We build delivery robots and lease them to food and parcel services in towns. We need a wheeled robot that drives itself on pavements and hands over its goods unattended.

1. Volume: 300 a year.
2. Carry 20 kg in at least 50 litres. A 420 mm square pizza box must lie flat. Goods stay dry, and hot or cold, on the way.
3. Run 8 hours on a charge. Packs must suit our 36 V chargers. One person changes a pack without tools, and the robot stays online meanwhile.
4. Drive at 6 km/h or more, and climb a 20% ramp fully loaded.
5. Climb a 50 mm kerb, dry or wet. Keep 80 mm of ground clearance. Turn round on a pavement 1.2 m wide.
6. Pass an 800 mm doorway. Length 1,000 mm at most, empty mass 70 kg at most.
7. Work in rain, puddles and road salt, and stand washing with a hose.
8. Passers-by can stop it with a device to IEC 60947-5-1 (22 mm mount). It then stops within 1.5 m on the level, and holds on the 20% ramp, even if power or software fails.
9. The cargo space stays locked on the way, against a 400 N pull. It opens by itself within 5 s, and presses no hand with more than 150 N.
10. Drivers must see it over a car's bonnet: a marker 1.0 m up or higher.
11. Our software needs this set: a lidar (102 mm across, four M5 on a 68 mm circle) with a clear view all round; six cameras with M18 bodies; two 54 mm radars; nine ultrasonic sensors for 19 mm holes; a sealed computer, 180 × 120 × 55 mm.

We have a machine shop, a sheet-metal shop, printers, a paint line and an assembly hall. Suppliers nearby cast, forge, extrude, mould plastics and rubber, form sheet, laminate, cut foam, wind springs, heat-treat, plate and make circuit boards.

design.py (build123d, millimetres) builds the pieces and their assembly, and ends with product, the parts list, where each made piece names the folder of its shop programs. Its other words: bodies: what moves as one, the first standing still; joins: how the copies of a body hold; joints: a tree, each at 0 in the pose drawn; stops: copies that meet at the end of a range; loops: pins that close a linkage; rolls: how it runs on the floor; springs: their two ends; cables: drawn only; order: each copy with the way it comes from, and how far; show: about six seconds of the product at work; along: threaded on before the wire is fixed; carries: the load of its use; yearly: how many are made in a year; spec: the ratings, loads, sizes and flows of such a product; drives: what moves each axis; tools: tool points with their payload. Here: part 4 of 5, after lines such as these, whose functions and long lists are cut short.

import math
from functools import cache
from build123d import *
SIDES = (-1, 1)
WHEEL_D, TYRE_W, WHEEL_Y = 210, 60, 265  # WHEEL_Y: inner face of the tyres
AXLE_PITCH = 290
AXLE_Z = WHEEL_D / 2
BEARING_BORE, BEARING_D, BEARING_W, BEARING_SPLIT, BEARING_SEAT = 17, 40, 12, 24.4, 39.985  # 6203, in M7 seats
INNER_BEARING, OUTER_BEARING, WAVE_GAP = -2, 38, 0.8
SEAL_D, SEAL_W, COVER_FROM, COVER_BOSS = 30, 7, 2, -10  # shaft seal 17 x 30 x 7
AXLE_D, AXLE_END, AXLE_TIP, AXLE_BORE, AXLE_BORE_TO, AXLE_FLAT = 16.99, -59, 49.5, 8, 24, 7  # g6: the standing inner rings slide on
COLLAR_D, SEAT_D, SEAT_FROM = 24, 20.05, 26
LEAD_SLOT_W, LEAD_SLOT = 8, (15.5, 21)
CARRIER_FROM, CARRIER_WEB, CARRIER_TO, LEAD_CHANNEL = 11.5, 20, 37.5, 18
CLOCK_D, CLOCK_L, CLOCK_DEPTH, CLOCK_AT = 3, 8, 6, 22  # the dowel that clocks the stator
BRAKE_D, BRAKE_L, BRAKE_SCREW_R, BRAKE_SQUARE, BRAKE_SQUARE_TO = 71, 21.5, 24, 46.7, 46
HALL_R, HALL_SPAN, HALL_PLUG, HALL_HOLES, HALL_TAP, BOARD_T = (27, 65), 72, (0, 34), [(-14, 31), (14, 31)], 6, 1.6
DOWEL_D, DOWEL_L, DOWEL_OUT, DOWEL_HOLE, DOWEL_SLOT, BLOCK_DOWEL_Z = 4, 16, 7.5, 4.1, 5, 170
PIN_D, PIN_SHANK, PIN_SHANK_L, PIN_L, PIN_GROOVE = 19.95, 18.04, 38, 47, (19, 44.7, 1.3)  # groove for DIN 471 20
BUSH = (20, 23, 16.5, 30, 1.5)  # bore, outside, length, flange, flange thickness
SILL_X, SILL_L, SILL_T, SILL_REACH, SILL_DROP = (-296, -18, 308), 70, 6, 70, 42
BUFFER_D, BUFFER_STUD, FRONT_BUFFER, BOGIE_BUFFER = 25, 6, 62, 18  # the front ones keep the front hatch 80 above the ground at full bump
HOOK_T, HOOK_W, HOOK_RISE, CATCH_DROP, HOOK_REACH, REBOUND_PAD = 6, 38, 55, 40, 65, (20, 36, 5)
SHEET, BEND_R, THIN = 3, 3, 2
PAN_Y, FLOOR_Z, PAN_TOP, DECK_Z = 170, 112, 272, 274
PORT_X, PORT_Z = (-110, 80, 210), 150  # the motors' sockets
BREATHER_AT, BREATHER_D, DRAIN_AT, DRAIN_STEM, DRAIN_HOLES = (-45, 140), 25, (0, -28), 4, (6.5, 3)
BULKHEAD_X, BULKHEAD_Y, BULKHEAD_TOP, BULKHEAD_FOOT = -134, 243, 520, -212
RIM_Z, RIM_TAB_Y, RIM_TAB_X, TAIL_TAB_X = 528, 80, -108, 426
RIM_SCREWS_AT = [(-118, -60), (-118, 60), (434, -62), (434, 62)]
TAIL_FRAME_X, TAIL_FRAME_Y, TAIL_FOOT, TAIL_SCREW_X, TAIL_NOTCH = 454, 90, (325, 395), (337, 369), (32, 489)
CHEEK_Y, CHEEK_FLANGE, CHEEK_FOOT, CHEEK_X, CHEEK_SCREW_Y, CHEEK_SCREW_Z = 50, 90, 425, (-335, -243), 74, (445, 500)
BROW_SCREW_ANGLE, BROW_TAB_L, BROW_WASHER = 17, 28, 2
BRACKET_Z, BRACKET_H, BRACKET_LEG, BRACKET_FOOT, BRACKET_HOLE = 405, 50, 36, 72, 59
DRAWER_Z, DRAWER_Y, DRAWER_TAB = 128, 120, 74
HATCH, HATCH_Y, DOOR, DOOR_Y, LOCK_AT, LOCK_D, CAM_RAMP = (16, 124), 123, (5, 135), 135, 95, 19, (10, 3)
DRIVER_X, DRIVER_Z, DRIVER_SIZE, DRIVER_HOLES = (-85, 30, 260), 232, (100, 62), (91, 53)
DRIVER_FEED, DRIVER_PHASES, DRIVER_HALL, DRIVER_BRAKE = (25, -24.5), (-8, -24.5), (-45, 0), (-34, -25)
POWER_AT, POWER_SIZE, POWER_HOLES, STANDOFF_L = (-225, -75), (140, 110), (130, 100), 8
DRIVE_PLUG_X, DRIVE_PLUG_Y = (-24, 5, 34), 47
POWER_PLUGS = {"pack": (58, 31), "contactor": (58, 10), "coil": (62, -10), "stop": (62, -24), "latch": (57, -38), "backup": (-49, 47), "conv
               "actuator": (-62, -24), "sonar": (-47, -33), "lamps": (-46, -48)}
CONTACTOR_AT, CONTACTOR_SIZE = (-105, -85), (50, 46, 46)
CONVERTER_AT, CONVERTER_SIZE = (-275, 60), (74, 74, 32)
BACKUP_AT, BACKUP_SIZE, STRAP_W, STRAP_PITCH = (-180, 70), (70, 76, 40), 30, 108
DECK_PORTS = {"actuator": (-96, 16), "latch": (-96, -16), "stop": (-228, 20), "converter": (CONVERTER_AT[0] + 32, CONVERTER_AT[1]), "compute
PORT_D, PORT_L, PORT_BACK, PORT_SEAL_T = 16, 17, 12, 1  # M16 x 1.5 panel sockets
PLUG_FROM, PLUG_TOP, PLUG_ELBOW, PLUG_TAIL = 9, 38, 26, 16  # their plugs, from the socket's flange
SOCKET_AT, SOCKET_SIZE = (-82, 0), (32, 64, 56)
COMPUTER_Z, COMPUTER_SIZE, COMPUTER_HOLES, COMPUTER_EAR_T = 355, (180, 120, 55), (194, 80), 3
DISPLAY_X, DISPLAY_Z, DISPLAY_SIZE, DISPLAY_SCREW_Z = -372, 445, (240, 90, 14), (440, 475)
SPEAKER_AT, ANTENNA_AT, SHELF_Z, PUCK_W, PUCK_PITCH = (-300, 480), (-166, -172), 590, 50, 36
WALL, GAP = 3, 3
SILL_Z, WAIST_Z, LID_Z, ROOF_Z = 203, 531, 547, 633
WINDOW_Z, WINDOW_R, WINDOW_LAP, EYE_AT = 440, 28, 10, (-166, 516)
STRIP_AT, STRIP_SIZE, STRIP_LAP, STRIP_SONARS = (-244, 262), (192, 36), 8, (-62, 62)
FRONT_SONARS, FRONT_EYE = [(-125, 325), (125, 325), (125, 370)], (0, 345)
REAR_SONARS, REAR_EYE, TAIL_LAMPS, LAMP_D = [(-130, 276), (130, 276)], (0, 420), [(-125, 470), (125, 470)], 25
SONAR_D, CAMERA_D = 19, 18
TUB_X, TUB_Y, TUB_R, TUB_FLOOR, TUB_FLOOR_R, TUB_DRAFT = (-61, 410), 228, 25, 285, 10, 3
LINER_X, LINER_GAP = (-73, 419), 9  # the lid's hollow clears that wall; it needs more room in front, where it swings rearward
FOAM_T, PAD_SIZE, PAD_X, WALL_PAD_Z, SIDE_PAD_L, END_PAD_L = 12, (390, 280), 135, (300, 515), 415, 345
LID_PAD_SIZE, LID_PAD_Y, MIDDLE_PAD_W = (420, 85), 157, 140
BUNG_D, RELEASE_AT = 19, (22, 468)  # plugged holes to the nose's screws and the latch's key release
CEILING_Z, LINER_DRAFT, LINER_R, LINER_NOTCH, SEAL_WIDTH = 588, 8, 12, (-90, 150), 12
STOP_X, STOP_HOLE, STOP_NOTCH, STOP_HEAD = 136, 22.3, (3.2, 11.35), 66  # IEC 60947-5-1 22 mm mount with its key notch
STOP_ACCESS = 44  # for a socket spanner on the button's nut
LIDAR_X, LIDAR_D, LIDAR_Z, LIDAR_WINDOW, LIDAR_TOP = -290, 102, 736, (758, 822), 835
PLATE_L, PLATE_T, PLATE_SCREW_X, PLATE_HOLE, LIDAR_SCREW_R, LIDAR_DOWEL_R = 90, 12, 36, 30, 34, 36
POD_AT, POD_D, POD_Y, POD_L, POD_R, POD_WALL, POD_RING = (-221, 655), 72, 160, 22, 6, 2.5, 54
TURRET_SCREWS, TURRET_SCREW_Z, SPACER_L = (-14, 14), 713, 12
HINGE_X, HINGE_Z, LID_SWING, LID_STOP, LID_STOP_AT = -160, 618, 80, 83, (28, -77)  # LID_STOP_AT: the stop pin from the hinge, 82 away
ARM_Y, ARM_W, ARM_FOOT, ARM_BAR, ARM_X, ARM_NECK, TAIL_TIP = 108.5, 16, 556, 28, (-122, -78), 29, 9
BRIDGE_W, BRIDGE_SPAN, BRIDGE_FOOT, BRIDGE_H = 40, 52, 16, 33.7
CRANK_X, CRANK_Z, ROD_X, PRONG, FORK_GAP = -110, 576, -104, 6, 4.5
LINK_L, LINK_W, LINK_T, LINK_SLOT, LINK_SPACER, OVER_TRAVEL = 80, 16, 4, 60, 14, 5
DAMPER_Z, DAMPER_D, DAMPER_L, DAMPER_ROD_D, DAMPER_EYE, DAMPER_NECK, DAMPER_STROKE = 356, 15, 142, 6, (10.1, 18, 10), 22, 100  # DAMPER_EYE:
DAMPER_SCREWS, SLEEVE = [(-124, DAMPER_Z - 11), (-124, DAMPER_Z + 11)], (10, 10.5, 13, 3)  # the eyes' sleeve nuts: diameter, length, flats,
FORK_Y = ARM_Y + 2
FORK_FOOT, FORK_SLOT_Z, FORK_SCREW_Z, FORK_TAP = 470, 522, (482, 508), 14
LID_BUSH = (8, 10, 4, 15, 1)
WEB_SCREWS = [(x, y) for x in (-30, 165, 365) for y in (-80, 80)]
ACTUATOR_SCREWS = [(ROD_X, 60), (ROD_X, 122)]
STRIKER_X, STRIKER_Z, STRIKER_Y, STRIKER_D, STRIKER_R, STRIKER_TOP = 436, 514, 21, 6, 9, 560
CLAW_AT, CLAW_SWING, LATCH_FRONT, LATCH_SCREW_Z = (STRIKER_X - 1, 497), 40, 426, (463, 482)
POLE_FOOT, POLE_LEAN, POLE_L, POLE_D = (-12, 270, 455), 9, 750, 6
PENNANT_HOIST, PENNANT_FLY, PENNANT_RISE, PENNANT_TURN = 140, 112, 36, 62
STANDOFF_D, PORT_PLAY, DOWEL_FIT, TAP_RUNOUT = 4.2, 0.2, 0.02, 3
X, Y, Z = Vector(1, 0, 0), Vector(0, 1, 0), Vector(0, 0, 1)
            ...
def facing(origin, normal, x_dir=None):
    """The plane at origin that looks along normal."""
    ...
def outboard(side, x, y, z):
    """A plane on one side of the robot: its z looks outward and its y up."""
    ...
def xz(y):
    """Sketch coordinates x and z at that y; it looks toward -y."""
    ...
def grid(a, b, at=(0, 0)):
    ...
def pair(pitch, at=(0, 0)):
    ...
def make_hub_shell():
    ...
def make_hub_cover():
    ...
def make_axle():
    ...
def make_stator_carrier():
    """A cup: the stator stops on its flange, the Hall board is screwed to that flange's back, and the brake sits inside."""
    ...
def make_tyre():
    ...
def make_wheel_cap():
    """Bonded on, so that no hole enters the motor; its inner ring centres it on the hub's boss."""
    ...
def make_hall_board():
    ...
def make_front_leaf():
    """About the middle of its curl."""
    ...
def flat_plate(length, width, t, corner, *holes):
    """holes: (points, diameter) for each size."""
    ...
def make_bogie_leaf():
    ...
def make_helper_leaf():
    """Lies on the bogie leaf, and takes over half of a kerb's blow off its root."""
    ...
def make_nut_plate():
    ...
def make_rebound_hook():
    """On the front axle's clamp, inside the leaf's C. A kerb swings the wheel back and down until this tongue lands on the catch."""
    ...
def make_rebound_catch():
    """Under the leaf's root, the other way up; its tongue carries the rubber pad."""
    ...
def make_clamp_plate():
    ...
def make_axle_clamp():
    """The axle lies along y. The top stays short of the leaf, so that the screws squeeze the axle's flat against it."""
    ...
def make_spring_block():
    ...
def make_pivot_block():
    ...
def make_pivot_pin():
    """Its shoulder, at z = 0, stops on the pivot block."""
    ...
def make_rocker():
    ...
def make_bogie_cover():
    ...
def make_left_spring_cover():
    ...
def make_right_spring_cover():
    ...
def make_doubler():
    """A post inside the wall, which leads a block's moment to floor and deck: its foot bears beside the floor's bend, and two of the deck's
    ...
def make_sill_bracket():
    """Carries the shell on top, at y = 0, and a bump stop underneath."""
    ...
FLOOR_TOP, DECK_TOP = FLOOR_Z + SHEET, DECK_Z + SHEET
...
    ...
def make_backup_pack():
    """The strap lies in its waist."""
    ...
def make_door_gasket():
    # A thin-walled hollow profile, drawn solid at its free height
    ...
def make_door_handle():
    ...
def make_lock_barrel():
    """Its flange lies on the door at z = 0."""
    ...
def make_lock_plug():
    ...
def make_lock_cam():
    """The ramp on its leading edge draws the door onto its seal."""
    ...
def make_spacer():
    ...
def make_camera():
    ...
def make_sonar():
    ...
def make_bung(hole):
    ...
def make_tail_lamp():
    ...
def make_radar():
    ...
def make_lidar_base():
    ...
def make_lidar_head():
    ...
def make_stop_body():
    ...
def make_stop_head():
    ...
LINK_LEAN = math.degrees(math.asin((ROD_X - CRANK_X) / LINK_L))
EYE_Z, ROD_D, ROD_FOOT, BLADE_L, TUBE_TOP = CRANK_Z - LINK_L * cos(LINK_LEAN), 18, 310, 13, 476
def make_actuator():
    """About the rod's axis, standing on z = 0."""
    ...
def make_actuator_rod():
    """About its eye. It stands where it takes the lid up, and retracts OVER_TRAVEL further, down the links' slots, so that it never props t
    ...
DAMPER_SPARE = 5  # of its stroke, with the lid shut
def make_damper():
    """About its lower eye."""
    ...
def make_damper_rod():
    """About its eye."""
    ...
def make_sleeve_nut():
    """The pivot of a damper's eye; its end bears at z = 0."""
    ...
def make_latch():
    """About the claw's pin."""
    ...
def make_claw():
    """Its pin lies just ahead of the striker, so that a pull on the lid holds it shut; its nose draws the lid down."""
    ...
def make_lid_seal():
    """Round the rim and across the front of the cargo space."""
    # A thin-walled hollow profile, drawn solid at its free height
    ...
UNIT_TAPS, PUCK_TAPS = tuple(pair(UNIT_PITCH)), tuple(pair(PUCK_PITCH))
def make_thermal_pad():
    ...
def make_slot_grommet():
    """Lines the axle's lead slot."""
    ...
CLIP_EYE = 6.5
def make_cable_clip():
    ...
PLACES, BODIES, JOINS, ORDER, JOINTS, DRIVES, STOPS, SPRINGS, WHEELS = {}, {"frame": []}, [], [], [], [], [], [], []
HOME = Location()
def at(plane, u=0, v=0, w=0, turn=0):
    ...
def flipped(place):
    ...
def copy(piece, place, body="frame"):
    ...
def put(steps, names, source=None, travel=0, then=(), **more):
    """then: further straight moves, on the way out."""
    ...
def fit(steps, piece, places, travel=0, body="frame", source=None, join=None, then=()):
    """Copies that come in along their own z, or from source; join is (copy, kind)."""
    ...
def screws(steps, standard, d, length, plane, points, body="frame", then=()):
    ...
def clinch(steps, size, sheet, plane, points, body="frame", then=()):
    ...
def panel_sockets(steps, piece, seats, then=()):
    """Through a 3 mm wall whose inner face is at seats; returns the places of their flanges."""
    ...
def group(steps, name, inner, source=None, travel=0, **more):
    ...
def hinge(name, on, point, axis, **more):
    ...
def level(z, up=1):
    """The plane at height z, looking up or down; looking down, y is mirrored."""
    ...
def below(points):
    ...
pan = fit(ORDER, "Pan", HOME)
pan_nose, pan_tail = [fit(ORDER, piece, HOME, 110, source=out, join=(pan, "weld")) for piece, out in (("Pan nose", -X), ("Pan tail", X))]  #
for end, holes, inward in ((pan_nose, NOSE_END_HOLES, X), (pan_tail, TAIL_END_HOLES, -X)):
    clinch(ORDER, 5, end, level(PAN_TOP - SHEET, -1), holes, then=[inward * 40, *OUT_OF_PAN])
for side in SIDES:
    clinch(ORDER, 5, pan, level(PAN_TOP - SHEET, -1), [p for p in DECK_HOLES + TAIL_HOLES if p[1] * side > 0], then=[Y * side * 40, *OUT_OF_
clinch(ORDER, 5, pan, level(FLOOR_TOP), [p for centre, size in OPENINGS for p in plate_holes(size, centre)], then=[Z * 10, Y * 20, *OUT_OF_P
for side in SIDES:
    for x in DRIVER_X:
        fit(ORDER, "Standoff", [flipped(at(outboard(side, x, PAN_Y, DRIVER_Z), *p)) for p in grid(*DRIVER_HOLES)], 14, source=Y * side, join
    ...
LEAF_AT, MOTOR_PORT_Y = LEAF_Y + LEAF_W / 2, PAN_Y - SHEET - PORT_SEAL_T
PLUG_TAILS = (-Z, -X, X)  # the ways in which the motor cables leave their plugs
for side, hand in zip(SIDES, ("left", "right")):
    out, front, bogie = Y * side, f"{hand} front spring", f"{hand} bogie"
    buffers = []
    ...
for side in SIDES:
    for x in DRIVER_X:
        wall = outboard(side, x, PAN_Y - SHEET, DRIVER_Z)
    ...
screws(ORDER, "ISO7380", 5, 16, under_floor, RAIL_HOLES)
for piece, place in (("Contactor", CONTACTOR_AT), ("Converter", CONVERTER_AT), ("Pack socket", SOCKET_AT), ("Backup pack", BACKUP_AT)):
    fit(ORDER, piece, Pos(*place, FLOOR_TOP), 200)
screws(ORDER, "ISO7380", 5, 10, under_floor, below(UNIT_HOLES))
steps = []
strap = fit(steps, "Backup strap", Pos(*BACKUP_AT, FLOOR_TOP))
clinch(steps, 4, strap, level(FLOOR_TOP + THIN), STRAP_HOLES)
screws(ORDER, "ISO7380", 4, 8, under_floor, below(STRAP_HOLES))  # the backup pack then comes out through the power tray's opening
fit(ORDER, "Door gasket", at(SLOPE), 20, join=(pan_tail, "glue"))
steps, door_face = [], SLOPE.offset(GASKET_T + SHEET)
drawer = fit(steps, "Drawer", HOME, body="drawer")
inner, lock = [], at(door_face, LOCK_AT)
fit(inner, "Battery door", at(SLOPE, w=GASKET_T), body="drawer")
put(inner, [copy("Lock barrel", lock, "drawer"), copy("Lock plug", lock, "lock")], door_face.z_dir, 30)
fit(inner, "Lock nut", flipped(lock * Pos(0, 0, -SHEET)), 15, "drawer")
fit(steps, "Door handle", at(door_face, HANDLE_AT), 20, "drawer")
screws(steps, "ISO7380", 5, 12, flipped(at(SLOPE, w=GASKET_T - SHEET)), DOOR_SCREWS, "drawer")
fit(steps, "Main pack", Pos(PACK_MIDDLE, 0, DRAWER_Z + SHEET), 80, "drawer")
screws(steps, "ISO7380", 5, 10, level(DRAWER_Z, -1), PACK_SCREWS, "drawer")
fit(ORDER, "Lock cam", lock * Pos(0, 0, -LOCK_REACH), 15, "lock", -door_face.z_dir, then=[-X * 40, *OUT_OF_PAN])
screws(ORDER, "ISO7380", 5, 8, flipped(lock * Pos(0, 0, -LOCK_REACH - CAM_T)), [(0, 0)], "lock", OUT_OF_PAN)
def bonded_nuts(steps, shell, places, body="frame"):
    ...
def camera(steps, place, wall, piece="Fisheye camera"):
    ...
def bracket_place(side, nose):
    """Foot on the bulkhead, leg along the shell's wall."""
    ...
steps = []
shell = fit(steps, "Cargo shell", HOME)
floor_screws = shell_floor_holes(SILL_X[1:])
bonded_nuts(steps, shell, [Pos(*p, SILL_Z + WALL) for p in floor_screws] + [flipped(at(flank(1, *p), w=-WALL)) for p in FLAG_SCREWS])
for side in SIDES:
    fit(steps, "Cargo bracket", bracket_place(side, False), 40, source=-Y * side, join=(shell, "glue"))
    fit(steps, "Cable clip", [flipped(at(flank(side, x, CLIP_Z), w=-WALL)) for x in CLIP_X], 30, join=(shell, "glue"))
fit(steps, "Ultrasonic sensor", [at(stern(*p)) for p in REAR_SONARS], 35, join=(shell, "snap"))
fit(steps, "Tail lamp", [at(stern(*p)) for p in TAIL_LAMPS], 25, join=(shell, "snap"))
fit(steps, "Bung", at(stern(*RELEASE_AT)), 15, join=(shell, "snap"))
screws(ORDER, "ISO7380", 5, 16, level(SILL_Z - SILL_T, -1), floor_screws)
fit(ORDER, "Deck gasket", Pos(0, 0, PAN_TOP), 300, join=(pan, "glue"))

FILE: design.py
fit(ORDER, "Washer M5", [Pos(*p, PAN_TOP) for p in LEDGE_HOLES], 300)
steps = []
deck = fit(steps, "Deck", Pos(0, 0, DECK_Z))
deck_sockets = panel_sockets(steps, "Deck socket", [Pos(*p, DECK_Z) for p in DECK_PORTS.values()])
_, piston = put(steps, [copy("Actuator", Pos(ROD_X, FORK_Y, DECK_TOP)), copy("Actuator rod", Pos(ROD_X, FORK_Y, EYE_Z), "actuator")], Z, 30)
fit(steps, "Eye bush", at(xz(FORK_Y + LID_BUSH[2] / 2), ROD_X, EYE_Z), 15, "actuator", join=(piston, "press"))
screws(steps, "ISO7380", 5, 10, level(DECK_Z, -1), below(ACTUATOR_SCREWS))
fit(steps, "Tub pad", Pos(PAD_X, 0, DECK_TOP), 20, join=(deck, "glue"))
group(ORDER, "deck", steps, Z, 300)
screws(ORDER, "ISO7380", 5, 12, level(DECK_TOP), DECK_HOLES + NOSE_END_HOLES)
steps = []
tail = fit(steps, "Tail frame", HOME)
clinch(steps, 5, tail, level(RIM_Z - SHEET, -1), RIM_SCREWS_AT[2:])
put(steps, [copy("Latch", Pos(CLAW_AT[0], 0, CLAW_AT[1])), copy("Latch claw", Pos(CLAW_AT[0], 0, CLAW_AT[1]), "latch")], -X, 50)
screws(steps, "ISO7380", 5, 10, Plane.YZ.offset(TAIL_FRAME_X), [(0, z) for z in LATCH_SCREW_Z])
group(ORDER, "tail frame", steps, Z, 280)
screws(ORDER, "ISO7380", 5, 16, level(DECK_TOP + SHEET), TAIL_HOLES + TAIL_END_HOLES)
camera(ORDER, at(stern(*REAR_EYE)), WALL)

# Floor hatches; the pigtails of the deck's sockets are plugged in as the power tray goes up
for (centre, size), piece, seal in zip(OPENINGS, ("Power tray", "Belly plate"), ("Tray gasket", "Belly gasket")):
    steps = []
    cover = fit(steps, piece, Pos(*centre, BELLY_Z))
    fit(steps, seal, Pos(*centre, BELLY_Z + SHEET), 10, join=(cover, "glue"))
    fit(steps, "Washer M5", [Pos(*p, BELLY_Z + SHEET) for p in plate_holes(size, centre)], 10)
    if centre == POWER_AT:
        fit(steps, "Standoff", [Pos(*p, BELLY_Z) for p in grid(*POWER_HOLES, POWER_AT)], 14, source=-Z, join=(cover, "press"))
        fit(steps, "Drain valve", Pos(*centre, BELLY_Z) * Pos(*DRAIN_AT), 12, source=-Z, join=(cover, "snap"))
        fit(steps, "Power board", Pos(*POWER_AT, POWER_Z), 30)
        screws(steps, "ISO7380", 3, 6, level(POWER_Z + BOARD_T), grid(*POWER_HOLES, POWER_AT))
    group(ORDER, piece.lower(), steps, -Z, 60)
    screws(ORDER, "ISO7380", 5, 12, level(BELLY_Z, -1), below(plate_holes(size, centre)))


def pin_joint(steps, x, z, side, body, clip, piece="Lid pin", width=FORK_W, then=()):
    """A headed pin from outside, and its E-clip, which comes from the way clip."""
    face = outboard(side, x, FORK_Y + width / 2, z)
    fit(steps, piece, at(face), width + 6, body, then=then)
    fit(steps, "E-clip", at(facing(face.offset(-width - 0.1).origin, -face.z_dir, face.z_dir.cross(-clip))), 14, body, clip, then=then)


def link_joint(x, z, body, *way_out, then=()):
    """A long pin through both links, with a spacer on each side of what lies between them."""
    spacers = [at(xz(y), x, z) for y in (FORK_Y - FORK_GAP / 2, FORK_Y + FORK_GAP / 2 + LINK_SPACER)]
    fit(ORDER, "Link spacer", spacers, way_out[0].length, body, way_out[0].normalized(), then=way_out[1:])
    pin_joint(ORDER, x, z, 1, body, -X, "Link pin", LINKS_W, then)


# Bulkhead with computer, antenna, hinge forks, damper and mast
steps, back = [], Plane.YZ.offset(BULKHEAD_X)
bulkhead = fit(steps, "Bulkhead", HOME)
clinch(steps, 5, bulkhead, level(RIM_Z - SHEET, -1), RIM_SCREWS_AT[:2])
computer_holes = grid(*COMPUTER_HOLES, (0, COMPUTER_Z))
clinch(steps, 4, bulkhead, back, computer_holes)
fit(steps, "Computer", at(facing((BULKHEAD_FRONT, 0, COMPUTER_Z), -X)), 80)
screws(steps, "ISO7380", 4, 8, facing((BULKHEAD_FRONT - COMPUTER_EAR_T, 0, 0), -X, -Y), computer_holes)
fit(steps, "Antenna", Pos(*ANTENNA_AT, SHELF_Z), 30)
screws(steps, "ISO7380", 4, 10, level(SHELF_Z - SHEET, -1), below(pair(PUCK_PITCH, ANTENNA_AT)))
brow_tab = facing(BROW_TAB, BROW_UP, BROW_ALONG)
for side, hand in zip(SIDES, ("Left", "Right")):
    inner = []
    fit(inner, "Hinge fork", at(xz(side * FORK_Y), HINGE_X, HINGE_Z))
    pin_joint(inner, HINGE_X + LID_STOP_AT[0], HINGE_Z + LID_STOP_AT[1], side, "frame", Z)
    group(steps, f"{hand.lower()} fork", inner, -X, 50)
    screws(steps, "ISO7380", 6, 12, back, [(side * FORK_Y, z) for z in FORK_SCREW_Z])
    inner = []
    cheek = fit(inner, f"{hand} mast cheek", HOME)
    clinch(inner, 5, cheek, facing((BULKHEAD_FRONT - SHEET, side * CHEEK_SCREW_Y, 0), -X, Z), [(z, 0) for z in CHEEK_SCREW_Z])
    clinch(inner, 4, cheek, flipped(at(outboard(side, LIDAR_X, CHEEK_Y, TURRET_SCREW_Z))), [(u, 0) for u in TURRET_SCREWS])
    clinch(inner, 4, cheek, flipped(at(brow_tab, 0, side * CHEEK_SCREW_Y, -SHEET)), [(0, 0)])
    fit(inner, "Rubber washer", at(brow_tab, 0, side * CHEEK_SCREW_Y), 10, join=(cheek, "glue"))
    if hand == "Left":
        puck = outboard(side, SPEAKER_AT[0], CHEEK_Y + SHEET, SPEAKER_AT[1])
        fit(inner, "Speaker", at(puck), 30)
        screws(inner, "ISO7380", 4, 10, flipped(at(puck, w=-SHEET)), pair(PUCK_PITCH))
    group(steps, f"{hand.lower()} cheek", inner, -X, 260)
    screws(steps, "ISO7380", 5, 10, back, [(side * CHEEK_SCREW_Y, z) for z in CHEEK_SCREW_Z])
clinch(steps, 5, bulkhead, flipped(at(back, w=-SHEET)), below(DAMPER_SCREWS))
fit(steps, "Damper bracket", HOME, 40, source=X)
screws(steps, "ISO7380", 5, 10, back.offset(SHEET), DAMPER_SCREWS)
put(steps, [copy("Damper", Pos(CRANK_X, DAMPER_Y, DAMPER_Z), "damper"), copy("Damper rod", Pos(CRANK_X, DAMPER_Y, CRANK_Z), "damper rod")], X, 40)
for z, body in ((DAMPER_Z, "frame"), (CRANK_Z, "lid")):
    fit(steps, "Sleeve nut", at(xz(-ARM_Y - SHEET), CRANK_X, z), 15, body)
screws(steps, "ISO7380", 6, 12, outboard(1, CRANK_X, -ARM_Y, DAMPER_Z), [(0, 0)])
DISPLAY_HOLES = tuple((side * CHEEK_SCREW_Y, z - DISPLAY_Z) for side in SIDES for z in DISPLAY_SCREW_Z)
fit(steps, "Headlight display", at(facing((DISPLAY_X, 0, DISPLAY_Z), -X, -Y)), 30)
screws(steps, "ISO7380", 4, 10, Plane.YZ.offset(DISPLAY_X + SHEET), [(y, z + DISPLAY_Z) for y, z in DISPLAY_HOLES])
inner, top = [], Pos(LIDAR_X, 0, LIDAR_Z)
plate = fit(inner, "Lidar plate", top)
fit(inner, "Dowel", [at(top, *p, -8) for p in LIDAR_DOWELS], 20, join=(plate, "press"))
put(inner, [copy("Lidar", top), copy("Lidar head", top, "lidar")], Z, 20)
screws(inner, "ISO4762", 5, 20, flipped(at(top, w=-PLATE_T)), LIDAR_HOLES)
group(steps, "lidar unit", inner, Z, 40)
for side in SIDES:
    screws(steps, "ISO7380", 4, 10, outboard(side, LIDAR_X, CHEEK_Y + SHEET, PLATE_Z), [(-PLATE_SCREW_X, 0), (PLATE_SCREW_X, 0)])
group(ORDER, "bulkhead", steps, Z, 320)
screws(ORDER, "ISO7380", 5, 16, level(DECK_TOP + SHEET), BULKHEAD_HOLES)
screws(ORDER, "ISO7380", 5, 16, level(DECK_TOP), BOGIE_HOLES)
fit(ORDER, "Deck plug", [p for p in deck_sockets if p.position.X > BULKHEAD_X], 260)
fit(ORDER, "Deck plug", [p for p in deck_sockets if p.position.X < BULKHEAD_X], 15, then=[-X * 200])

# Links and tub
for y in (FORK_Y - LINKS_W / 2 + LINK_T, FORK_Y + LINKS_W / 2):
    fit(ORDER, "Link", at(at(xz(y), CRANK_X, CRANK_Z, turn=LINK_LEAN), v=-LINK_L / 2), 220, "link", Z)
link_joint(ROD_X, EYE_Z, "actuator", Z * 120)
steps = []
tub = fit(steps, "Tub", HOME)
rim = fit(steps, "Tub rim", HOME, 260, source=-Z, join=(tub, "glue"))
for piece, out in (("Side pad", Y), ("Side pad", -Y), ("End pad", X), ("End pad", -X)):
    fit(steps, piece, at(tub_wall(out, 0, sum(WALL_PAD_Z) / 2)), 80, join=(tub, "glue"))
group(ORDER, "tub", steps, Z, 340)
screws(ORDER, "ISO7380", 5, 10, level(WAIST_Z), RIM_SCREWS_AT)
fit(ORDER, "Lid seal", Pos(0, 0, WAIST_Z), 80, join=(rim, "glue"))

# Nose: with the turret lifted off, four screws from below and two through the tub's bungs free it, and lay the computer bare
steps = []
nose = fit(steps, "Nose shell", HOME)
floor_screws = shell_floor_holes(SILL_X[:1])
panel_place = at(bow(0, PANEL_MIDDLE, PANEL_INSET))
panel = fit(steps, "Front panel", panel_place, 300, source=X, join=(nose, "glue"))
bonded_nuts(steps, nose, [Pos(*p, SILL_Z + WALL) for p in floor_screws])
for p in FRONT_SONARS:
    fit(steps, "Ultrasonic sensor", panel_place * on_panel(*p), 35, join=(panel, "snap"))
camera(steps, panel_place * on_panel(*FRONT_EYE), WALL + 0.1)
for side, hand in zip(SIDES, ("Left", "Right")):
    eye, low = flank(side, *EYE_AT, True), flank(side, *STRIP_AT, True)
    fit(steps, f"{hand} window", at(eye), 30, source=-eye.z_dir, join=(nose, "glue"))
    camera(steps, at(eye), WALL)
    bezel = fit(steps, "Side strip", at(low), 30, source=-low.z_dir, join=(nose, "glue"))
    fit(steps, "Ultrasonic sensor", [at(low, u, 0, -STRIP_SINK) for u in STRIP_SONARS], 35, join=(bezel, "snap"))
    inner, place = [], bracket_place(side, True)
    bracket = fit(inner, "Nose bracket", place, join=(nose, "glue"))
    clinch(inner, 5, bracket, place * Pos(0, 0, THIN), [(NOSE_TAPER - BRACKET_HOLE, 0)])
    group(steps, f"{hand.lower()} nose bracket", inner, -Y * side, 50)
group(ORDER, "nose", steps, -X, 310)
screws(ORDER, "ISO7380", 5, 16, level(SILL_Z - SILL_T, -1), floor_screws)
screws(ORDER, "ISO7380", 5, 12, Plane.YZ.offset(BULKHEAD_X + THIN), [(side * BRACKET_Y, BRACKET_Z) for side in SIDES], then=[X * 100, Z * 200])
fit(ORDER, "Bung", [flipped(at(plane, w=-WALL)) for plane in TUB_ACCESS], 30, join=(tub, "snap"), then=[Z * 200])

# Lid
steps, inner = [], []
liner = fit(steps, "Lid liner", HOME, body="lid")
arms = fit(inner, "Lid bracket", HOME, body="lid", join=(liner, "glue"))
clinch(inner, 5, arms, level(WEB_Z + SHEET), WEB_SCREWS, "lid")
for side, x, z in ((-1, HINGE_X, HINGE_Z), (1, HINGE_X, HINGE_Z), (1, CRANK_X, CRANK_Z)):
    fit(inner, "Lid bush", at(outboard(side, x, ARM_Y + SHEET, z)), 12, "lid", join=(arms, "press"))
group(steps, "lid bracket", inner, Z, 50)
screws(steps, "ISO7380", 5, 10, level(CEILING_Z, -1), WEB_SCREWS, "lid")
bonded_nuts(steps, liner, [Pos(*p, LID_Z + WALL) for p in STRIKER_SCREWS], "lid")
fit(steps, "Lid pad", [Pos(TUB_MIDDLE, side * LID_PAD_Y, WEB_Z) for side in SIDES], 50, "lid", join=(liner, "glue"))
fit(steps, "Button bridge", Pos(STOP_X, 0, BRIDGE_Z), 45, "lid", join=(arms, "glue"))
fit(steps, "Middle pad", Pos(TUB_MIDDLE, 0, WEB_Z + SHEET), 50, "lid", join=(arms, "glue"))
fit(steps, "Lid skin", HOME, 100, "lid", join=(liner, "glue"))
put(steps, [copy("Stop button", Pos(STOP_X, 0, ROOF_Z), "lid"), copy("Stop button head", Pos(STOP_X, 0, ROOF_Z), "lid")], Z, 45)
fit(steps, "Stop button nut", flipped(Pos(STOP_X, 0, BRIDGE_Z + BRIDGE_H)), 90, "lid")
fit(steps, "Large bung", flipped(Pos(STOP_X, 0, CEILING_Z)), 50, "lid", join=(liner, "snap"))
inner = []
fit(inner, "Striker", Pos(STRIKER_X, 0, STRIKER_Z), body="lid")
fit(inner, "Nut M6", [flipped(Pos(*p, LID_Z - SHEET)) for p in STRIKER_HOLES], 25, "lid", Z)
fit(inner, "Striker plate", Pos(STRIKER_X, 0, LID_Z - SHEET), 20, "lid")
fit(inner, "Nut M6", [Pos(*p, LID_Z) for p in STRIKER_HOLES], 18, "lid")
group(steps, "striker", inner, -Z, 30)
screws(steps, "ISO7380", 5, 12, level(LID_Z - SHEET, -1), STRIKER_SCREWS, "lid")
group(ORDER, "lid unit", steps, Z, 150, aside={"Latch claw-1": [11, 0, 0]})  # the claw is turned open for this, not pushed
for side in SIDES:
    pin_joint(ORDER, HINGE_X, HINGE_Z, side, "frame", Z)
link_joint(CRANK_X, CRANK_Z, "link", -X * 30, Z * 100, then=[-X * 75, Z * 100])
screws(ORDER, "ISO7380", 6, 12, outboard(1, CRANK_X, -ARM_Y, CRANK_Z), [(0, 0)], "lid", [-X * 40, Z * 100])

# Brow and turret
fit(ORDER, "Brow", HOME, 300)
for side in SIDES:
    screws(ORDER, "ISO7380", 4, 12, facing(BROW_SEAT + BROW_UP * 0.1, BROW_UP, BROW_ALONG), [(0, side * CHEEK_SCREW_Y)])
for side in SIDES:
    web = outboard(side, LIDAR_X, CHEEK_Y + SHEET, TURRET_SCREW_Z)
    for u in TURRET_SCREWS:
        spacer = fit(ORDER, "Spacer", at(web, u), 20)
        fit(ORDER, "Rubber washer", at(web, u, w=SPACER_L), 10, join=(spacer, "glue"))
steps = []
turret = fit(steps, "Turret", HOME)
for plane, piece in zip(EYE_PLANES, ("Turret camera", "Telephoto camera")):
    camera(steps, at(plane, w=0.04), WALL + 0.25, piece)
for side in SIDES:
    fit(steps, "Radar", at(pod_plane(side)), 30)
    fit(steps, "Radar pod", at(pod_plane(side)), 30)
    screws(steps, "TAPPING", 2.9, 13, flipped(at(pod_plane(side), w=-WALL)), RADAR_HOLES)
    fit(steps, "Vent grille", at(grille_plane(side), w=-GRILLE_T), 10, source=Z, join=(turret, "glue"))
group(ORDER, "turret", steps, Z, 300)
for side in SIDES:
    screws(ORDER, "ISO7380", 4, 12, outboard(side, LIDAR_X, TURRET_SEAT_Y, TURRET_SCREW_Z), [(u, 0) for u in TURRET_SCREWS])

# Flag
socket = fit(ORDER, "Flag socket", at(FLAG_SEAT), 30)
screws(ORDER, "ISO7380", 5, 16, FLAG_SEAT.offset(FLAG_FOOT_T), [(-FLAG_PITCH / 2, 0), (FLAG_PITCH / 2, 0)])
pole = fit(ORDER, "Flag pole", at(POLE), 80, join=(socket, "glue"))
fit(ORDER, "Pennant", at(POLE, w=POLE_L - PENNANT_HOIST, turn=PENNANT_TURN), 160, join=(pole, "glue"))

CRANK_ARM = Vector(CRANK_X - HINGE_X, 0, CRANK_Z - HINGE_Z).rotate(Axis((0, 0, 0), -Y), LID_SWING)
STROKE = round(HINGE_Z + CRANK_ARM.Z - math.sqrt(LINK_L ** 2 - (HINGE_X + CRANK_ARM.X - ROD_X) ** 2) - EYE_Z, 1)
DRAWER_PULL = 460
hinge("latch", "frame", (CLAW_AT[0], 0, CLAW_AT[1]), Y, range=[0, CLAW_SWING])
JOINTS.append({"name": "actuator", "type": "slide", "on": "frame", "moves": "actuator", "at": [ROD_X, FORK_Y, EYE_Z], "axis": [0, 0, 1], "range": [0, STROKE], "after": {"latch": CLAW_SWING}})
hinge("link", "actuator", (ROD_X, FORK_Y, EYE_Z), Y)  # the lid's weight keeps the pin at the top of the slot; its free run down the slot, when the lid is held or shut, is not listed
hinge("damper", "frame", (CRANK_X, DAMPER_Y, DAMPER_Z), Y)  # a lid that is let go, or that a gust takes, moves at 1 rad/s or so
JOINTS.append({"name": "damper rod", "type": "slide", "on": "damper", "moves": "damper rod", "at": [CRANK_X, DAMPER_Y, CRANK_Z], "axis": [0, 0, 1], "range": [-DAMPER_SPARE, DAMPER_STROKE - DAMPER_SPARE]})
hinge("lid", "frame", (HINGE_X, 0, HINGE_Z), -Y, range=[0, LID_SWING], after={"latch": CLAW_SWING})
hinge("lidar", "frame", (LIDAR_X, 0, LIDAR_Z), Z)
JOINTS.append({"name": "drawer", "type": "slide", "on": "frame", "moves": "drawer", "at": [PACK_MIDDLE, 0, DRAWER_Z], "axis": [1, 0, 0], "range": [0, DRAWER_PULL],
               "after": {"lock": 90}, "comes_out": True, "holds_by": ["Lock cam-1", pan_tail]})
hinge("lock", "drawer", lock.position, door_face.z_dir, range=[0, 90], holds_by=["Lock plug-1", "Lock barrel-1"])
DRIVES += [{"joint": "actuator", "by": ["Actuator-1", "Actuator rod-1"], "rated": 500, "peak": 750, "speed": 21, "brake": True},  # it holds by its self-locking worm, and its clutch slips when the open lid is pushed down with 60 N
           {"joint": "latch", "by": ["Latch-1", "Latch claw-1"], "rated": 0.5, "peak": 1, "speed": 150},
           {"joint": "lidar", "by": ["Lidar-1", "Lidar head-1"], "rated": 0.02, "peak": 0.05, "speed": 3600}]


# ---------------------------------------------------------------- harness

CABLES = []
MOTOR_LEAD, FEED, MAINS, SIGNAL, BEND = 5.5, 6, 5, 3, 3.15  # BEND: radius over diameter
PLUG_H, SMALL_PLUG_H, PHASE_PLUG_H, POLE_PITCH = 12, 7, 17, 7.2
LOOP_RISE, LOOP_R = 58, 26  # the arch of a bogie motor's lead, from its axle
COMPUTER_FRONT, COMPUTER_TOP = BULKHEAD_FRONT - COMPUTER_SIZE[2], COMPUTER_Z + COMPUTER_SIZE[1] / 2
COMPUTER_MIDDLE, COMPUTER_SIDE = BULKHEAD_FRONT - COMPUTER_SIZE[2] / 2, COMPUTER_SIZE[0] / 2


def run(d, *points, body="frame"):
    """Straights through points, with a bend at each corner."""
    points = [Vector(p) for p in points]
    ways = [(b - a).normalized() for a, b in zip(points, points[1:])]
    marks = [(points[0], ways[0])]
    for p, a, b in zip(points[1:], ways, ways[1:]):
        reach = BEND * d * tan(a.get_angle(b) / 2)
        marks += [(p - a * reach, a), (p + b * reach, b)]
    marks.append((points[-1], ways[-1]))
    kept = [m for m, after in zip(marks, marks[1:] + [None]) if after is None or (after[0] - m[0]).length > 0.5]
    return [[body, [round(v, 2) for v in p], [round(v, 4) for v in heading]] for p, heading in kept]


def cable(d, *points, finish="black rubber"):
    CABLES.append({"d": d, "finish": finish, "through": run(d, *points)})


def riser(plug, z, high=PLUG_H):
    """From a plug of the power board straight up to z."""
    u, v = POWER_PLUGS.get(plug, plug)
    return [(POWER_AT[0] + u, POWER_AT[1] + v, h) for h in (POWER_Z + BOARD_T + high, z)]


def above(port, z):
    """From a plug on the deck straight up to z."""
    return [(*DECK_PORTS[port], h) for h in (DECK_Z - PORT_SEAL_T + PLUG_TOP, z)]


def beneath(port, z):
    """From a socket in the deck straight down to z."""
    return [(*DECK_PORTS[port], h) for h in (DECK_Z - PORT_SEAL_T - PORT_BACK, z)]


def tail_of(plane, length=22, lead=14):
    """Out of the back of a sensor or lamp."""
    return [plane.from_local_coords((0, 0, -w)) for w in (length, length + lead)]


def along_tub(side, z):
    """From the tail, through the clips on the shell's wall, to the bulkhead."""
    y = side * (inner_half_width(z) - CLIP_EYE)
    return [(TUB_X[1] + 20, side * 165, z), (TUB_X[1] + 13, side * 222, z), (TUB_X[1] - 17, y, z), (TUB_X[0] + 15, y, z), (TUB_X[0] - 30, side * 185, z)]


def into_front(y, z, x=COMPUTER_FRONT - 30):
    return [(x, y, z), (COMPUTER_FRONT, y, z)]


def into_top(y, lead=30):
    return [(COMPUTER_MIDDLE, y, COMPUTER_TOP + h) for h in (lead, 0)]


def into_side(side, z, y):
    return [(COMPUTER_MIDDLE, side * v, z) for v in (y, COMPUTER_SIDE)]


# Wheels
for side, hand in zip(SIDES, ("left", "right")):
    r, lane = BEND * MOTOR_LEAD, FLOOR_Z + 95
    for k, (x, port, tail, board, carrier) in enumerate(zip((-AXLE_PITCH, 0, AXLE_PITCH), PORT_X, PLUG_TAILS, DRIVER_X, (f"{hand} front spring", f"{hand} bogie", f"{hand} bogie"))):
        def plug(place, lift):
            return Vector(board + side * place[0], side * (PAN_Y - STANDOFF_L - BOARD_T - lift), DRIVER_Z + place[1])
        hub = outboard(side, x, WHEEL_Y, AXLE_Z)
        stator, mouth = [hub.from_local_coords((0, v, LEAD_SLOT[1] + 1)) for v in (HALL_PLUG[1], 0)], hub.from_local_coords((0, 0, AXLE_END - r))
        away, crest = X * r if k == 0 else Z * (LOOP_RISE - LOOP_R), mouth + Z * LOOP_RISE - tail * LOOP_R
        arch = [] if k == 0 else run(MOTOR_LEAD, crest, crest - tail)  # slack for the bogie's whole swing
        outside, back, inside = (Vector(port, side * (MOTOR_PORT_Y + w), PORT_Z) for w in (PLUG_ELBOW, -PORT_BACK, -25 - r))
        CABLES.append({"d": MOTOR_LEAD, "finish": "black rubber", "through": run(MOTOR_LEAD, *stator, mouth, mouth + away, body=carrier) + arch
                       + run(MOTOR_LEAD, outside + tail * (PLUG_TAIL + 1.5), outside + tail * PLUG_TAIL)})
        coil = [hub.from_local_coords((LEAD_CHANNEL / 3, v, w)) for v, w in ((BRAKE_SCREW_R, SEAT_FROM), (BRAKE_SCREW_R, CARRIER_WEB - 1), (HALL_PLUG[1], CARRIER_WEB - 1))]
        CABLES.append({"d": 2, "finish": "black rubber", "through": run(2, *coil, body=carrier)})
        cable(MOTOR_LEAD, back, inside, plug(DRIVER_PHASES, PAN_Y - STANDOFF_L - BOARD_T - abs(inside.Y)), plug(DRIVER_PHASES, PHASE_PLUG_H))
        branch = (DRIVER_PHASES[0] - 6, DRIVER_PHASES[1])  # the Hall and brake wires leave the pigtail's jacket at its plug
        for end in (DRIVER_HALL, DRIVER_BRAKE):
            cable(2.5, plug(branch, PHASE_PLUG_H), plug(branch, 30), plug(end, 30), plug(end, SMALL_PLUG_H))
        feed = plug(DRIVER_FEED, PLUG_H)
        cable(FEED, *riser((DRIVE_PLUG_X[::side][k], side * DRIVE_PLUG_Y), lane), (BULKHEAD_X, side * (100 - 10 * k), lane), (feed.X, side * (100 - 10 * k), feed.Z), feed)

# Supply
low = FLOOR_TOP + 60
for pole, finish in zip(SIDES, ("#c0281e rubber", "black rubber")):
    (u, v), (s, t), half = POWER_PLUGS["pack"], POWER_PLUGS["contactor"], pole * POLE_PITCH / 2
    cable(MAINS, *riser((u, v + half), low - 15), (SOCKET_AT[0] - SOCKET_SIZE[0] / 2, half - 20, low - 15), finish=finish)
    cable(MAINS, *riser((s, t + half), low + 15), *[(CONTACTOR_AT[0], CONTACTOR_AT[1] + 3 * half, z) for z in (low + 15, FLOOR_TOP + CONTACTOR_SIZE[2])], finish="#c0281e rubber")
cable(SIGNAL, *riser("coil", low - 25, SMALL_PLUG_H), (CONTACTOR_AT[0] - CONTACTOR_SIZE[0] / 2, CONTACTOR_AT[1] - 10, low - 25))

cable(5, *riser("backup", low + 8), *[(BACKUP_AT[0] - 25, BACKUP_AT[1] - 20, z) for z in (low + 8, FLOOR_TOP + BACKUP_SIZE[2] + THIN + 1)])
converter_top = FLOOR_TOP + CONVERTER_SIZE[2]
cable(5, *riser("converter", low), *[(CONVERTER_AT[0] - 32, CONVERTER_AT[1] - 20, z) for z in (low, converter_top)])
cable(5, *beneath("converter", converter_top))
for port, d, z, high in (("actuator", 5, 238, PLUG_H), ("latch", SIGNAL, 228, SMALL_PLUG_H), ("stop", SIGNAL, 220, SMALL_PLUG_H), *((name, SIGNAL, 245, SMALL_PLUG_H) for name in ("computer", "sonar", "lamps"))):
    cable(d, *beneath(port, z), *riser(port, z, high)[::-1])
for port, d in (("converter", 5), ("computer", SIGNAL)):
    cable(d, *above(port, 332), (COMPUTER_FRONT, DECK_PORTS[port][1], 332))

# Cameras, lidar, radars, display, speaker and antenna
cable(FEED, (LIDAR_X, 0, LIDAR_Z), (LIDAR_X, 0, 520), *into_top(0, 45))
for plane, side in zip(EYE_PLANES, SIDES):  # these leave sideways, so that they pass the lidar as the turret comes down
    start, turn = (plane.from_local_coords((side * u, 0, -17)) for u in (CAMERA_D / 2, 22))
    cable(SIGNAL, start, turn, (turn.X, turn.Y, 610), (-325, turn.Y, 585), (-325, turn.Y, 500), *into_top(side * 12))
for side in SIDES:
    cable(SIGNAL, *tail_of(pod_plane(side), 0, POD_SEAT_Y - 30), (-262, side * 30, POD_AT[1]), (-262, side * 30, 520), *into_top(side * 30))
    eye = tail_of(flank(side, *EYE_AT, True), lead=40)
    cable(SIGNAL, *eye, *into_side(side, 395, abs(eye[1].Y)))
cable(SIGNAL, (SPEAKER_AT[0], -60, SPEAKER_AT[1] - PUCK_W / 2), *into_front(-60, 385, SPEAKER_AT[0]))
lead = [(ANTENNA_AT[0] - PUCK_W / 2 - u, ANTENNA_AT[1], z) for u, z in ((0, SHELF_Z + 7), (15, SHELF_Z + 7), (15, 420))]
cable(SIGNAL, *lead, *into_side(-1, 375, 140))
cable(SIGNAL, *tail_of(bow(*FRONT_EYE, PANEL_INSET)), (COMPUTER_FRONT, *FRONT_EYE))
cable(SIGNAL, (DISPLAY_X, 24, DISPLAY_Z - 10), (DISPLAY_X + 30, 24, DISPLAY_Z - 10), *into_front(24, 400))
cable(SIGNAL, *tail_of(stern(*REAR_EYE), lead=18), (TUB_X[1] + 20, 0, 345), *along_tub(1, 345), *into_side(1, 345, 170))

# The ultrasonic sensors hang on one bus, and the tail lamps on one pair
left, right = [[tail_of(flank(side, STRIP_AT[0] + u, STRIP_AT[1], True), 22 + STRIP_SINK) for u in STRIP_SONARS] for side in SIDES]
front, rear = [tail_of(bow(*p, PANEL_INSET)) for p in FRONT_SONARS], [tail_of(stern(*p), lead=12) for p in REAR_SONARS]
over = Z * 35
cable(SIGNAL, *above("sonar", 330), left[1][1] + over, *left[1][::-1])
for a, b, via in ((left[1], left[0], []), (left[0], front[0], [left[0][1] + over]), (front[0], front[1], [(-350, 0, 300)]), (front[1], front[2], []), (front[2], right[0], [right[0][1] + over]), (right[0], right[1], []),
                  (right[1], rear[1], [(right[1][1].X, 185, 335), *along_tub(1, 335)[::-1], rear[1][1] + over]), (rear[1], rear[0], [rear[1][1] + over, rear[0][1] + over])):
    cable(SIGNAL, *a, *via, *b[::-1])
lamps = [tail_of(stern(*p), 12, 20) for p in TAIL_LAMPS]
cable(SIGNAL, *lamps[1], lamps[1][1] - Z * 30, lamps[0][1] - Z * 30, *lamps[0][::-1])
cable(SIGNAL, *lamps[0], lamps[0][1] - Z * 125, *along_tub(-1, 345), (-230, -170, 345), *above("lamps", 345)[::-1])

# Lid: the stop button's cable follows a hinge arm and twists along the hinge's axis
cable(5, (ROD_X, ACTUATOR_SCREWS[0][1] - 10, 345), *above("actuator", 345)[::-1])
cable(SIGNAL, (TUB_X[1] + 20, -11, 462), (TUB_X[1] + 20, -60, 462), (TUB_X[1] + 20, -60, 335), *along_tub(-1, 335), *above("latch", 335)[::-1])
arm_y, over_web, arm_x, arm_z = 16 - ARM_Y, WEB_Z + SHEET + FOAM_T + 3, ARM_X[0] - 5, ARM_FOOT + ARM_BAR / 2
CABLES.append({"d": SIGNAL, "finish": "black rubber",
               "through": run(SIGNAL, (STOP_X - 10.5, 0, over_web), (STOP_X - 70, 0, over_web), (LINER_X[0], arm_y, over_web), (arm_x, arm_y, over_web), (arm_x, arm_y, arm_z), (HINGE_X, arm_y, arm_z),
                              (HINGE_X, arm_y, HINGE_Z), (HINGE_X, arm_y + 12, HINGE_Z), body="lid")
               + run(SIGNAL, (HINGE_X, 10, HINGE_Z), (HINGE_X, 22, HINGE_Z), (HINGE_X, 22, 540), *above("stop", 450)[::-1])})

if __name__ == "__main__":
    assembly = Compound(children=[
        *[place * make_pan() for place in PLACES["Pan"]],  # Pan
        *[place * make_pan_nose() for place in PLACES["Pan nose"]],  # Pan nose
        *[place * make_pan_tail() for place in PLACES["Pan tail"]],  # Pan tail
        *[place * make_clinch_nut(5) for place in PLACES["Clinch nut M5"]],  # Clinch nut M5
        *[place * make_clinch_nut(4) for place in PLACES["Clinch nut M4"]],  # Clinch nut M4
        *[place * make_ring(3, STANDOFF_D, 0, STANDOFF_L) for place in PLACES["Standoff"]],  # Standoff
        *[place * make_ring(PORT_D, PORT_D + 4, 0, PORT_SEAL_T + 0.2) for place in PLACES["Socket seal"]],  # Socket seal
        *[place * make_panel_socket() for place in PLACES["Motor socket"]],  # Motor socket
        *[place * make_nut(PORT_D, 20, 4) for place in PLACES["Socket nut"]],  # Socket nut
        *[place * make_ring(BREATHER_D, BREATHER_D + 6, 0, PORT_SEAL_T + 0.2) for place in PLACES["Breather seal"]],  # Breather seal
        *[place * make_breather() for place in PLACES["Breather"]],  # Breather
        *[place * make_nut(BREATHER_D, 30, 5) for place in PLACES["Breather nut"]],  # Breather nut
        *[place * make_sill_bracket() for place in PLACES["Sill bracket"]],  # Sill bracket
        *[place * make_screw("ISO7380", 6, 10) for place in PLACES["Button screw M6x10"]],  # Button screw M6x10
        *[place * make_buffer(FRONT_BUFFER) for place in PLACES["Front bump stop"]],  # Front bump stop
        *[place * make_buffer(BOGIE_BUFFER) for place in PLACES["Bogie bump stop"]],  # Bogie bump stop
        *[place * make_spring_block() for place in PLACES["Spring block"]],  # Spring block
        *[place * make_ring(0, DOWEL_D, 0, DOWEL_L) for place in PLACES["Long dowel"]],  # Long dowel
        *[place * make_front_leaf() for place in PLACES["Front leaf"]],  # Front leaf
        *[place * make_nut_plate() for place in PLACES["Nut plate"]],  # Nut plate
        *[place * make_rebound_hook() for place in PLACES["Rebound hook"]],  # Rebound hook
        *[place * make_rebound_catch() for place in PLACES["Rebound catch"]],  # Rebound catch
        *[place * flat_plate(*REBOUND_PAD, 2) for place in PLACES["Rebound pad"]],  # Rebound pad
        *[place * make_screw("ISO4762", 6, 25) for place in PLACES["Cap screw M6x25"]],  # Cap screw M6x25
        *[place * make_doubler() for place in PLACES["Doubler"]],  # Doubler
        *[place * make_screw("ISO4762", 8, 25) for place in PLACES["Cap screw M8x25"]],  # Cap screw M8x25
        *[place * make_left_spring_cover() for place in PLACES["Left spring cover"]],  # Left spring cover
        *[place * make_screw("ISO7380", 4, 10) for place in PLACES["Button screw M4x10"]],  # Button screw M4x10
        *[place * make_pivot_block() for place in PLACES["Pivot block"]],  # Pivot block
        *[place * make_pivot_pin() for place in PLACES["Pivot pin"]],  # Pivot pin
        *[place * make_rocker() for place in PLACES["Rocker"]],  # Rocker
        *[place * make_bush(*BUSH) for place in PLACES["Pivot bush"]],  # Pivot bush
        *[place * make_helper_leaf() for place in PLACES["Helper leaf"]],  # Helper leaf
        *[place * make_bogie_leaf() for place in PLACES["Bogie leaf"]],  # Bogie leaf
        *[place * make_clamp_plate() for place in PLACES["Clamp plate"]],  # Clamp plate
        *[place * make_ring(20.1, 28, 0, 1) for place in PLACES["Shim"]],  # Shim
        *[place * make_clip(PIN_GROOVE[0], 23.5, 1.2, 2) for place in PLACES["Retaining ring"]],  # Retaining ring
        *[place * make_bogie_cover() for place in PLACES["Bogie cover"]],  # Bogie cover
        *[place * make_axle() for place in PLACES["Axle"]],  # Axle
        *[place * make_stepped(MOTOR_LEAD + 0.1, (12, -2, 0), (AXLE_BORE + 0.6, 0, 6)) for place in PLACES["Axle grommet"]],  # Axle grommet
        *[place * make_slot_grommet() for place in PLACES["Slot grommet"]],  # Slot grommet
        *[place * make_key() for place in PLACES["Key"]],  # Key
        *[place * make_stator_carrier() for place in PLACES["Stator carrier"]],  # Stator carrier
        *[place * make_ring(0, CLOCK_D, 0, CLOCK_L) for place in PLACES["Short dowel"]],  # Short dowel
        *[place * make_brake() for place in PLACES["Brake"]],  # Brake
        *[place * make_brake_disc() for place in PLACES["Brake disc"]],  # Brake disc
        *[place * make_stator_core() for place in PLACES["Stator core"]],  # Stator core
        *[place * make_winding() for place in PLACES["Stator winding"]],  # Stator winding
        *[place * make_hall_board() for place in PLACES["Hall board"]],  # Hall board
        *[place * make_ring(BEARING_BORE + 0.3, COLLAR_D - 1, 0, WAVE_GAP) for place in PLACES["Wave washer"]],  # Wave washer
        *[place * make_ring(BEARING_BORE, BEARING_SPLIT, 0, BEARING_W) for place in PLACES["Bearing inner ring"]],  # Bearing inner ring
        *[place * make_ring(BEARING_SPLIT + 0.05, BEARING_D, 0, BEARING_W) for place in PLACES["Bearing outer ring"]],  # Bearing outer ring
        *[place * make_hub_shell() for place in PLACES["Hub shell"]],  # Hub shell
        *[place * make_wheel_cap() for place in PLACES["Wheel cap"]],  # Wheel cap
        *[place * make_magnet_ring() for place in PLACES["Magnet ring"]],  # Magnet ring
        *[place * make_tyre() for place in PLACES["Tyre"]],  # Tyre
        *[place * make_hub_cover() for place in PLACES["Hub cover"]],  # Hub cover
        *[place * make_ring(AXLE_D - 0.01, SEAL_D, 0, SEAL_W) for place in PLACES["Shaft seal"]],  # Shaft seal
        *[place * make_o_ring() for place in PLACES["O-ring"]],  # O-ring
        *[place * make_screw("ISO7380", 4, 12) for place in PLACES["Button screw M4x12"]],  # Button screw M4x12
        *[place * make_axle_clamp() for place in PLACES["Axle clamp"]],  # Axle clamp
        *[place * make_screw("ISO4762", 6, 30) for place in PLACES["Cap screw M6x30"]],  # Cap screw M6x30
        *[place * make_cable_plug(True) for place in PLACES["Motor plug"]],  # Motor plug
        *[place * make_right_spring_cover() for place in PLACES["Right spring cover"]],  # Right spring cover
        *[place * make_thermal_pad() for place in PLACES["Thermal pad"]],  # Thermal pad
        *[place * make_wheel_controller() for place in PLACES["Wheel controller"]],  # Wheel controller
        *[place * make_screw("ISO7380", 3, 6) for place in PLACES["Button screw M3x6"]],  # Button screw M3x6
        *[place * make_rail() for place in PLACES["Rail"]],  # Rail
        *[place * make_screw("ISO7380", 5, 16) for place in PLACES["Button screw M5x16"]],  # Button screw M5x16
        *[place * make_case(*CONTACTOR_SIZE, UNIT_TAPS, 5, 12) for place in PLACES["Contactor"]],  # Contactor
        *[place * make_case(*CONVERTER_SIZE, UNIT_TAPS, 5, 4, 6) for place in PLACES["Converter"]],  # Converter
        *[place * make_pack_socket() for place in PLACES["Pack socket"]],  # Pack socket
        *[place * make_backup_pack() for place in PLACES["Backup pack"]],  # Backup pack
        *[place * make_screw("ISO7380", 5, 10) for place in PLACES["Button screw M5x10"]],  # Button screw M5x10
        *[place * make_backup_strap() for place in PLACES["Backup strap"]],  # Backup strap
        *[place * make_screw("ISO7380", 4, 8) for place in PLACES["Button screw M4x8"]],  # Button screw M4x8
        *[place * make_power_tray() for place in PLACES["Power tray"]],  # Power tray
        *[place * make_tray_gasket() for place in PLACES["Tray gasket"]],  # Tray gasket
        *[place * make_drain_valve() for place in PLACES["Drain valve"]],  # Drain valve
        *[place * make_power_board() for place in PLACES["Power board"]],  # Power board
        *[place * make_belly_plate() for place in PLACES["Belly plate"]],  # Belly plate
        *[place * make_belly_gasket() for place in PLACES["Belly gasket"]],  # Belly gasket
        *[place * make_door_gasket() for place in PLACES["Door gasket"]],  # Door gasket
        *[place * make_drawer() for place in PLACES["Drawer"]],  # Drawer
        *[place * make_pack() for place in PLACES["Main pack"]],  # Main pack
        *[place * make_battery_door() for place in PLACES["Battery door"]],  # Battery door
        *[place * make_lock_barrel() for place in PLACES["Lock barrel"]],  # Lock barrel
        *[place * make_lock_plug() for place in PLACES["Lock plug"]],  # Lock plug
        *[place * make_nut(LOCK_D, 22, 3) for place in PLACES["Lock nut"]],  # Lock nut
        *[place * make_door_handle() for place in PLACES["Door handle"]],  # Door handle
        *[place * make_lock_cam() for place in PLACES["Lock cam"]],  # Lock cam
        *[place * make_screw("ISO7380", 5, 8) for place in PLACES["Button screw M5x8"]],  # Button screw M5x8
        *[place * make_cargo_shell() for place in PLACES["Cargo shell"]],  # Cargo shell
        *[place * make_stepped(5, (20, 0, 1.2), (8, 1.2, 6)) for place in PLACES["Bonded nut"]],  # Bonded nut
        *[place * make_cargo_bracket() for place in PLACES["Cargo bracket"]],  # Cargo bracket
        *[place * make_cable_clip() for place in PLACES["Cable clip"]],  # Cable clip
        *[place * make_sonar() for place in PLACES["Ultrasonic sensor"]],  # Ultrasonic sensor
        *[place * make_tail_lamp() for place in PLACES["Tail lamp"]],  # Tail lamp
        *[place * make_bung(BUNG_D) for place in PLACES["Bung"]],  # Bung
        *[place * make_ring(5.3, 10, 0, DECK_Z - PAN_TOP) for place in PLACES["Washer M5"]],  # Washer M5
        *[place * make_deck() for place in PLACES["Deck"]],  # Deck
        *[place * make_deck_gasket() for place in PLACES["Deck gasket"]],  # Deck gasket
        *[place * make_panel_socket() for place in PLACES["Deck socket"]],  # Deck socket
        *[place * make_cable_plug(False) for place in PLACES["Deck plug"]],  # Deck plug
        *[place * make_actuator() for place in PLACES["Actuator"]],  # Actuator
        *[place * make_actuator_rod() for place in PLACES["Actuator rod"]],  # Actuator rod
        *[place * make_ring(*LID_BUSH[:2], 0, LID_BUSH[2]) for place in PLACES["Eye bush"]],  # Eye bush
        *[place * make_tub_pad() for place in PLACES["Tub pad"]],  # Tub pad
        *[place * make_tail_frame() for place in PLACES["Tail frame"]],  # Tail frame
        *[place * make_latch() for place in PLACES["Latch"]],  # Latch
        *[place * make_claw() for place in PLACES["Latch claw"]],  # Latch claw
        *[place * make_screw("ISO7380", 5, 12) for place in PLACES["Button screw M5x12"]],  # Button screw M5x12
        *[place * make_camera() for place in PLACES["Fisheye camera"]],  # Fisheye camera
        *[place * make_nut(CAMERA_D, 22, 3) for place in PLACES["Camera nut"]],  # Camera nut
        *[place * make_bulkhead() for place in PLACES["Bulkhead"]],  # Bulkhead
        *[place * make_computer() for place in PLACES["Computer"]],  # Computer
        *[place * make_hinge_fork() for place in PLACES["Hinge fork"]],  # Hinge fork
        *[place * make_screw("ISO7380", 6, 12) for place in PLACES["Button screw M6x12"]],  # Button screw M6x12
        *[place * make_left_mast_cheek() for place in PLACES["Left mast cheek"]],  # Left mast cheek
        *[place * make_case(PUCK_W, PUCK_W, 22, PUCK_TAPS, 4, 20) for place in PLACES["Speaker"]],  # Speaker
        *[place * make_right_mast_cheek() for place in PLACES["Right mast cheek"]],  # Right mast cheek
        *[place * make_case(PUCK_W, PUCK_W, 14, PUCK_TAPS, 4, 8) for place in PLACES["Antenna"]],  # Antenna
        *[place * make_case(*DISPLAY_SIZE, DISPLAY_HOLES, 4) for place in PLACES["Headlight display"]],  # Headlight display
        *[place * make_lidar_plate() for place in PLACES["Lidar plate"]],  # Lidar plate
        *[place * make_ring(0, DOWEL_D, 0, 12) for place in PLACES["Dowel"]],  # Dowel
        *[place * make_lidar_base() for place in PLACES["Lidar"]],  # Lidar
        *[place * make_lidar_head() for place in PLACES["Lidar head"]],  # Lidar head
        *[place * make_screw("ISO4762", 5, 20) for place in PLACES["Cap screw M5x20"]],  # Cap screw M5x20
        *[place * make_nose_shell() for place in PLACES["Nose shell"]],  # Nose shell

        *[place * make_front_panel() for place in PLACES["Front panel"]],  # Front panel
        *[place * make_left_window() for place in PLACES["Left window"]],  # Left window
        *[place * make_side_strip() for place in PLACES["Side strip"]],  # Side strip
        *[place * make_nose_bracket() for place in PLACES["Nose bracket"]],  # Nose bracket
        *[place * make_right_window() for place in PLACES["Right window"]],  # Right window
        *[place * make_link() for place in PLACES["Link"]],  # Link
        *[place * make_ring(LID_PIN_BORE + 0.2, LINK_SPACER, 0, LINK_SPACER) for place in PLACES["Link spacer"]],  # Link spacer
        *[place * make_link_pin() for place in PLACES["Link pin"]],  # Link pin
        *[place * make_damper_bracket() for place in PLACES["Damper bracket"]],  # Damper bracket
        *[place * make_damper() for place in PLACES["Damper"]],  # Damper
        *[place * make_damper_rod() for place in PLACES["Damper rod"]],  # Damper rod
        *[place * make_sleeve_nut() for place in PLACES["Sleeve nut"]],  # Sleeve nut
        *[place * make_lid_pin() for place in PLACES["Lid pin"]],  # Lid pin
        *[place * make_clip(6, 12, 0.7, 5.3) for place in PLACES["E-clip"]],  # E-clip
        *[place * make_tub() for place in PLACES["Tub"]],  # Tub
        *[place * make_tub_rim() for place in PLACES["Tub rim"]],  # Tub rim
        *[place * make_side_pad() for place in PLACES["Side pad"]],  # Side pad
        *[place * make_end_pad() for place in PLACES["End pad"]],  # End pad
        *[place * make_lid_seal() for place in PLACES["Lid seal"]],  # Lid seal
        *[place * make_lid_liner() for place in PLACES["Lid liner"]],  # Lid liner
        *[place * make_lid_bracket() for place in PLACES["Lid bracket"]],  # Lid bracket
        *[place * make_bush(*LID_BUSH) for place in PLACES["Lid bush"]],  # Lid bush
        *[place * make_lid_pad() for place in PLACES["Lid pad"]],  # Lid pad
        *[place * make_middle_pad() for place in PLACES["Middle pad"]],  # Middle pad
        *[place * make_striker() for place in PLACES["Striker"]],  # Striker
        *[place * make_nut(6, 10, 5.2) for place in PLACES["Nut M6"]],  # Nut M6
        *[place * make_striker_plate() for place in PLACES["Striker plate"]],  # Striker plate
        *[place * make_lid_skin() for place in PLACES["Lid skin"]],  # Lid skin
        *[place * make_stop_body() for place in PLACES["Stop button"]],  # Stop button
        *[place * make_stop_head() for place in PLACES["Stop button head"]],  # Stop button head
        *[place * make_button_bridge() for place in PLACES["Button bridge"]],  # Button bridge
        *[place * make_nut(22, 27, 5) for place in PLACES["Stop button nut"]],  # Stop button nut
        *[place * make_bung(STOP_ACCESS) for place in PLACES["Large bung"]],  # Large bung
        *[place * make_ring(4.3, 14, 0, BROW_WASHER + 0.2) for place in PLACES["Rubber washer"]],  # Rubber washer
        *[place * make_brow() for place in PLACES["Brow"]],  # Brow
        *[place * make_spacer() for place in PLACES["Spacer"]],  # Spacer
        *[place * make_turret() for place in PLACES["Turret"]],  # Turret
        *[place * make_camera() for place in PLACES["Turret camera"]],  # Turret camera
        *[place * make_camera() for place in PLACES["Telephoto camera"]],  # Telephoto camera
        *[place * make_radar() for place in PLACES["Radar"]],  # Radar
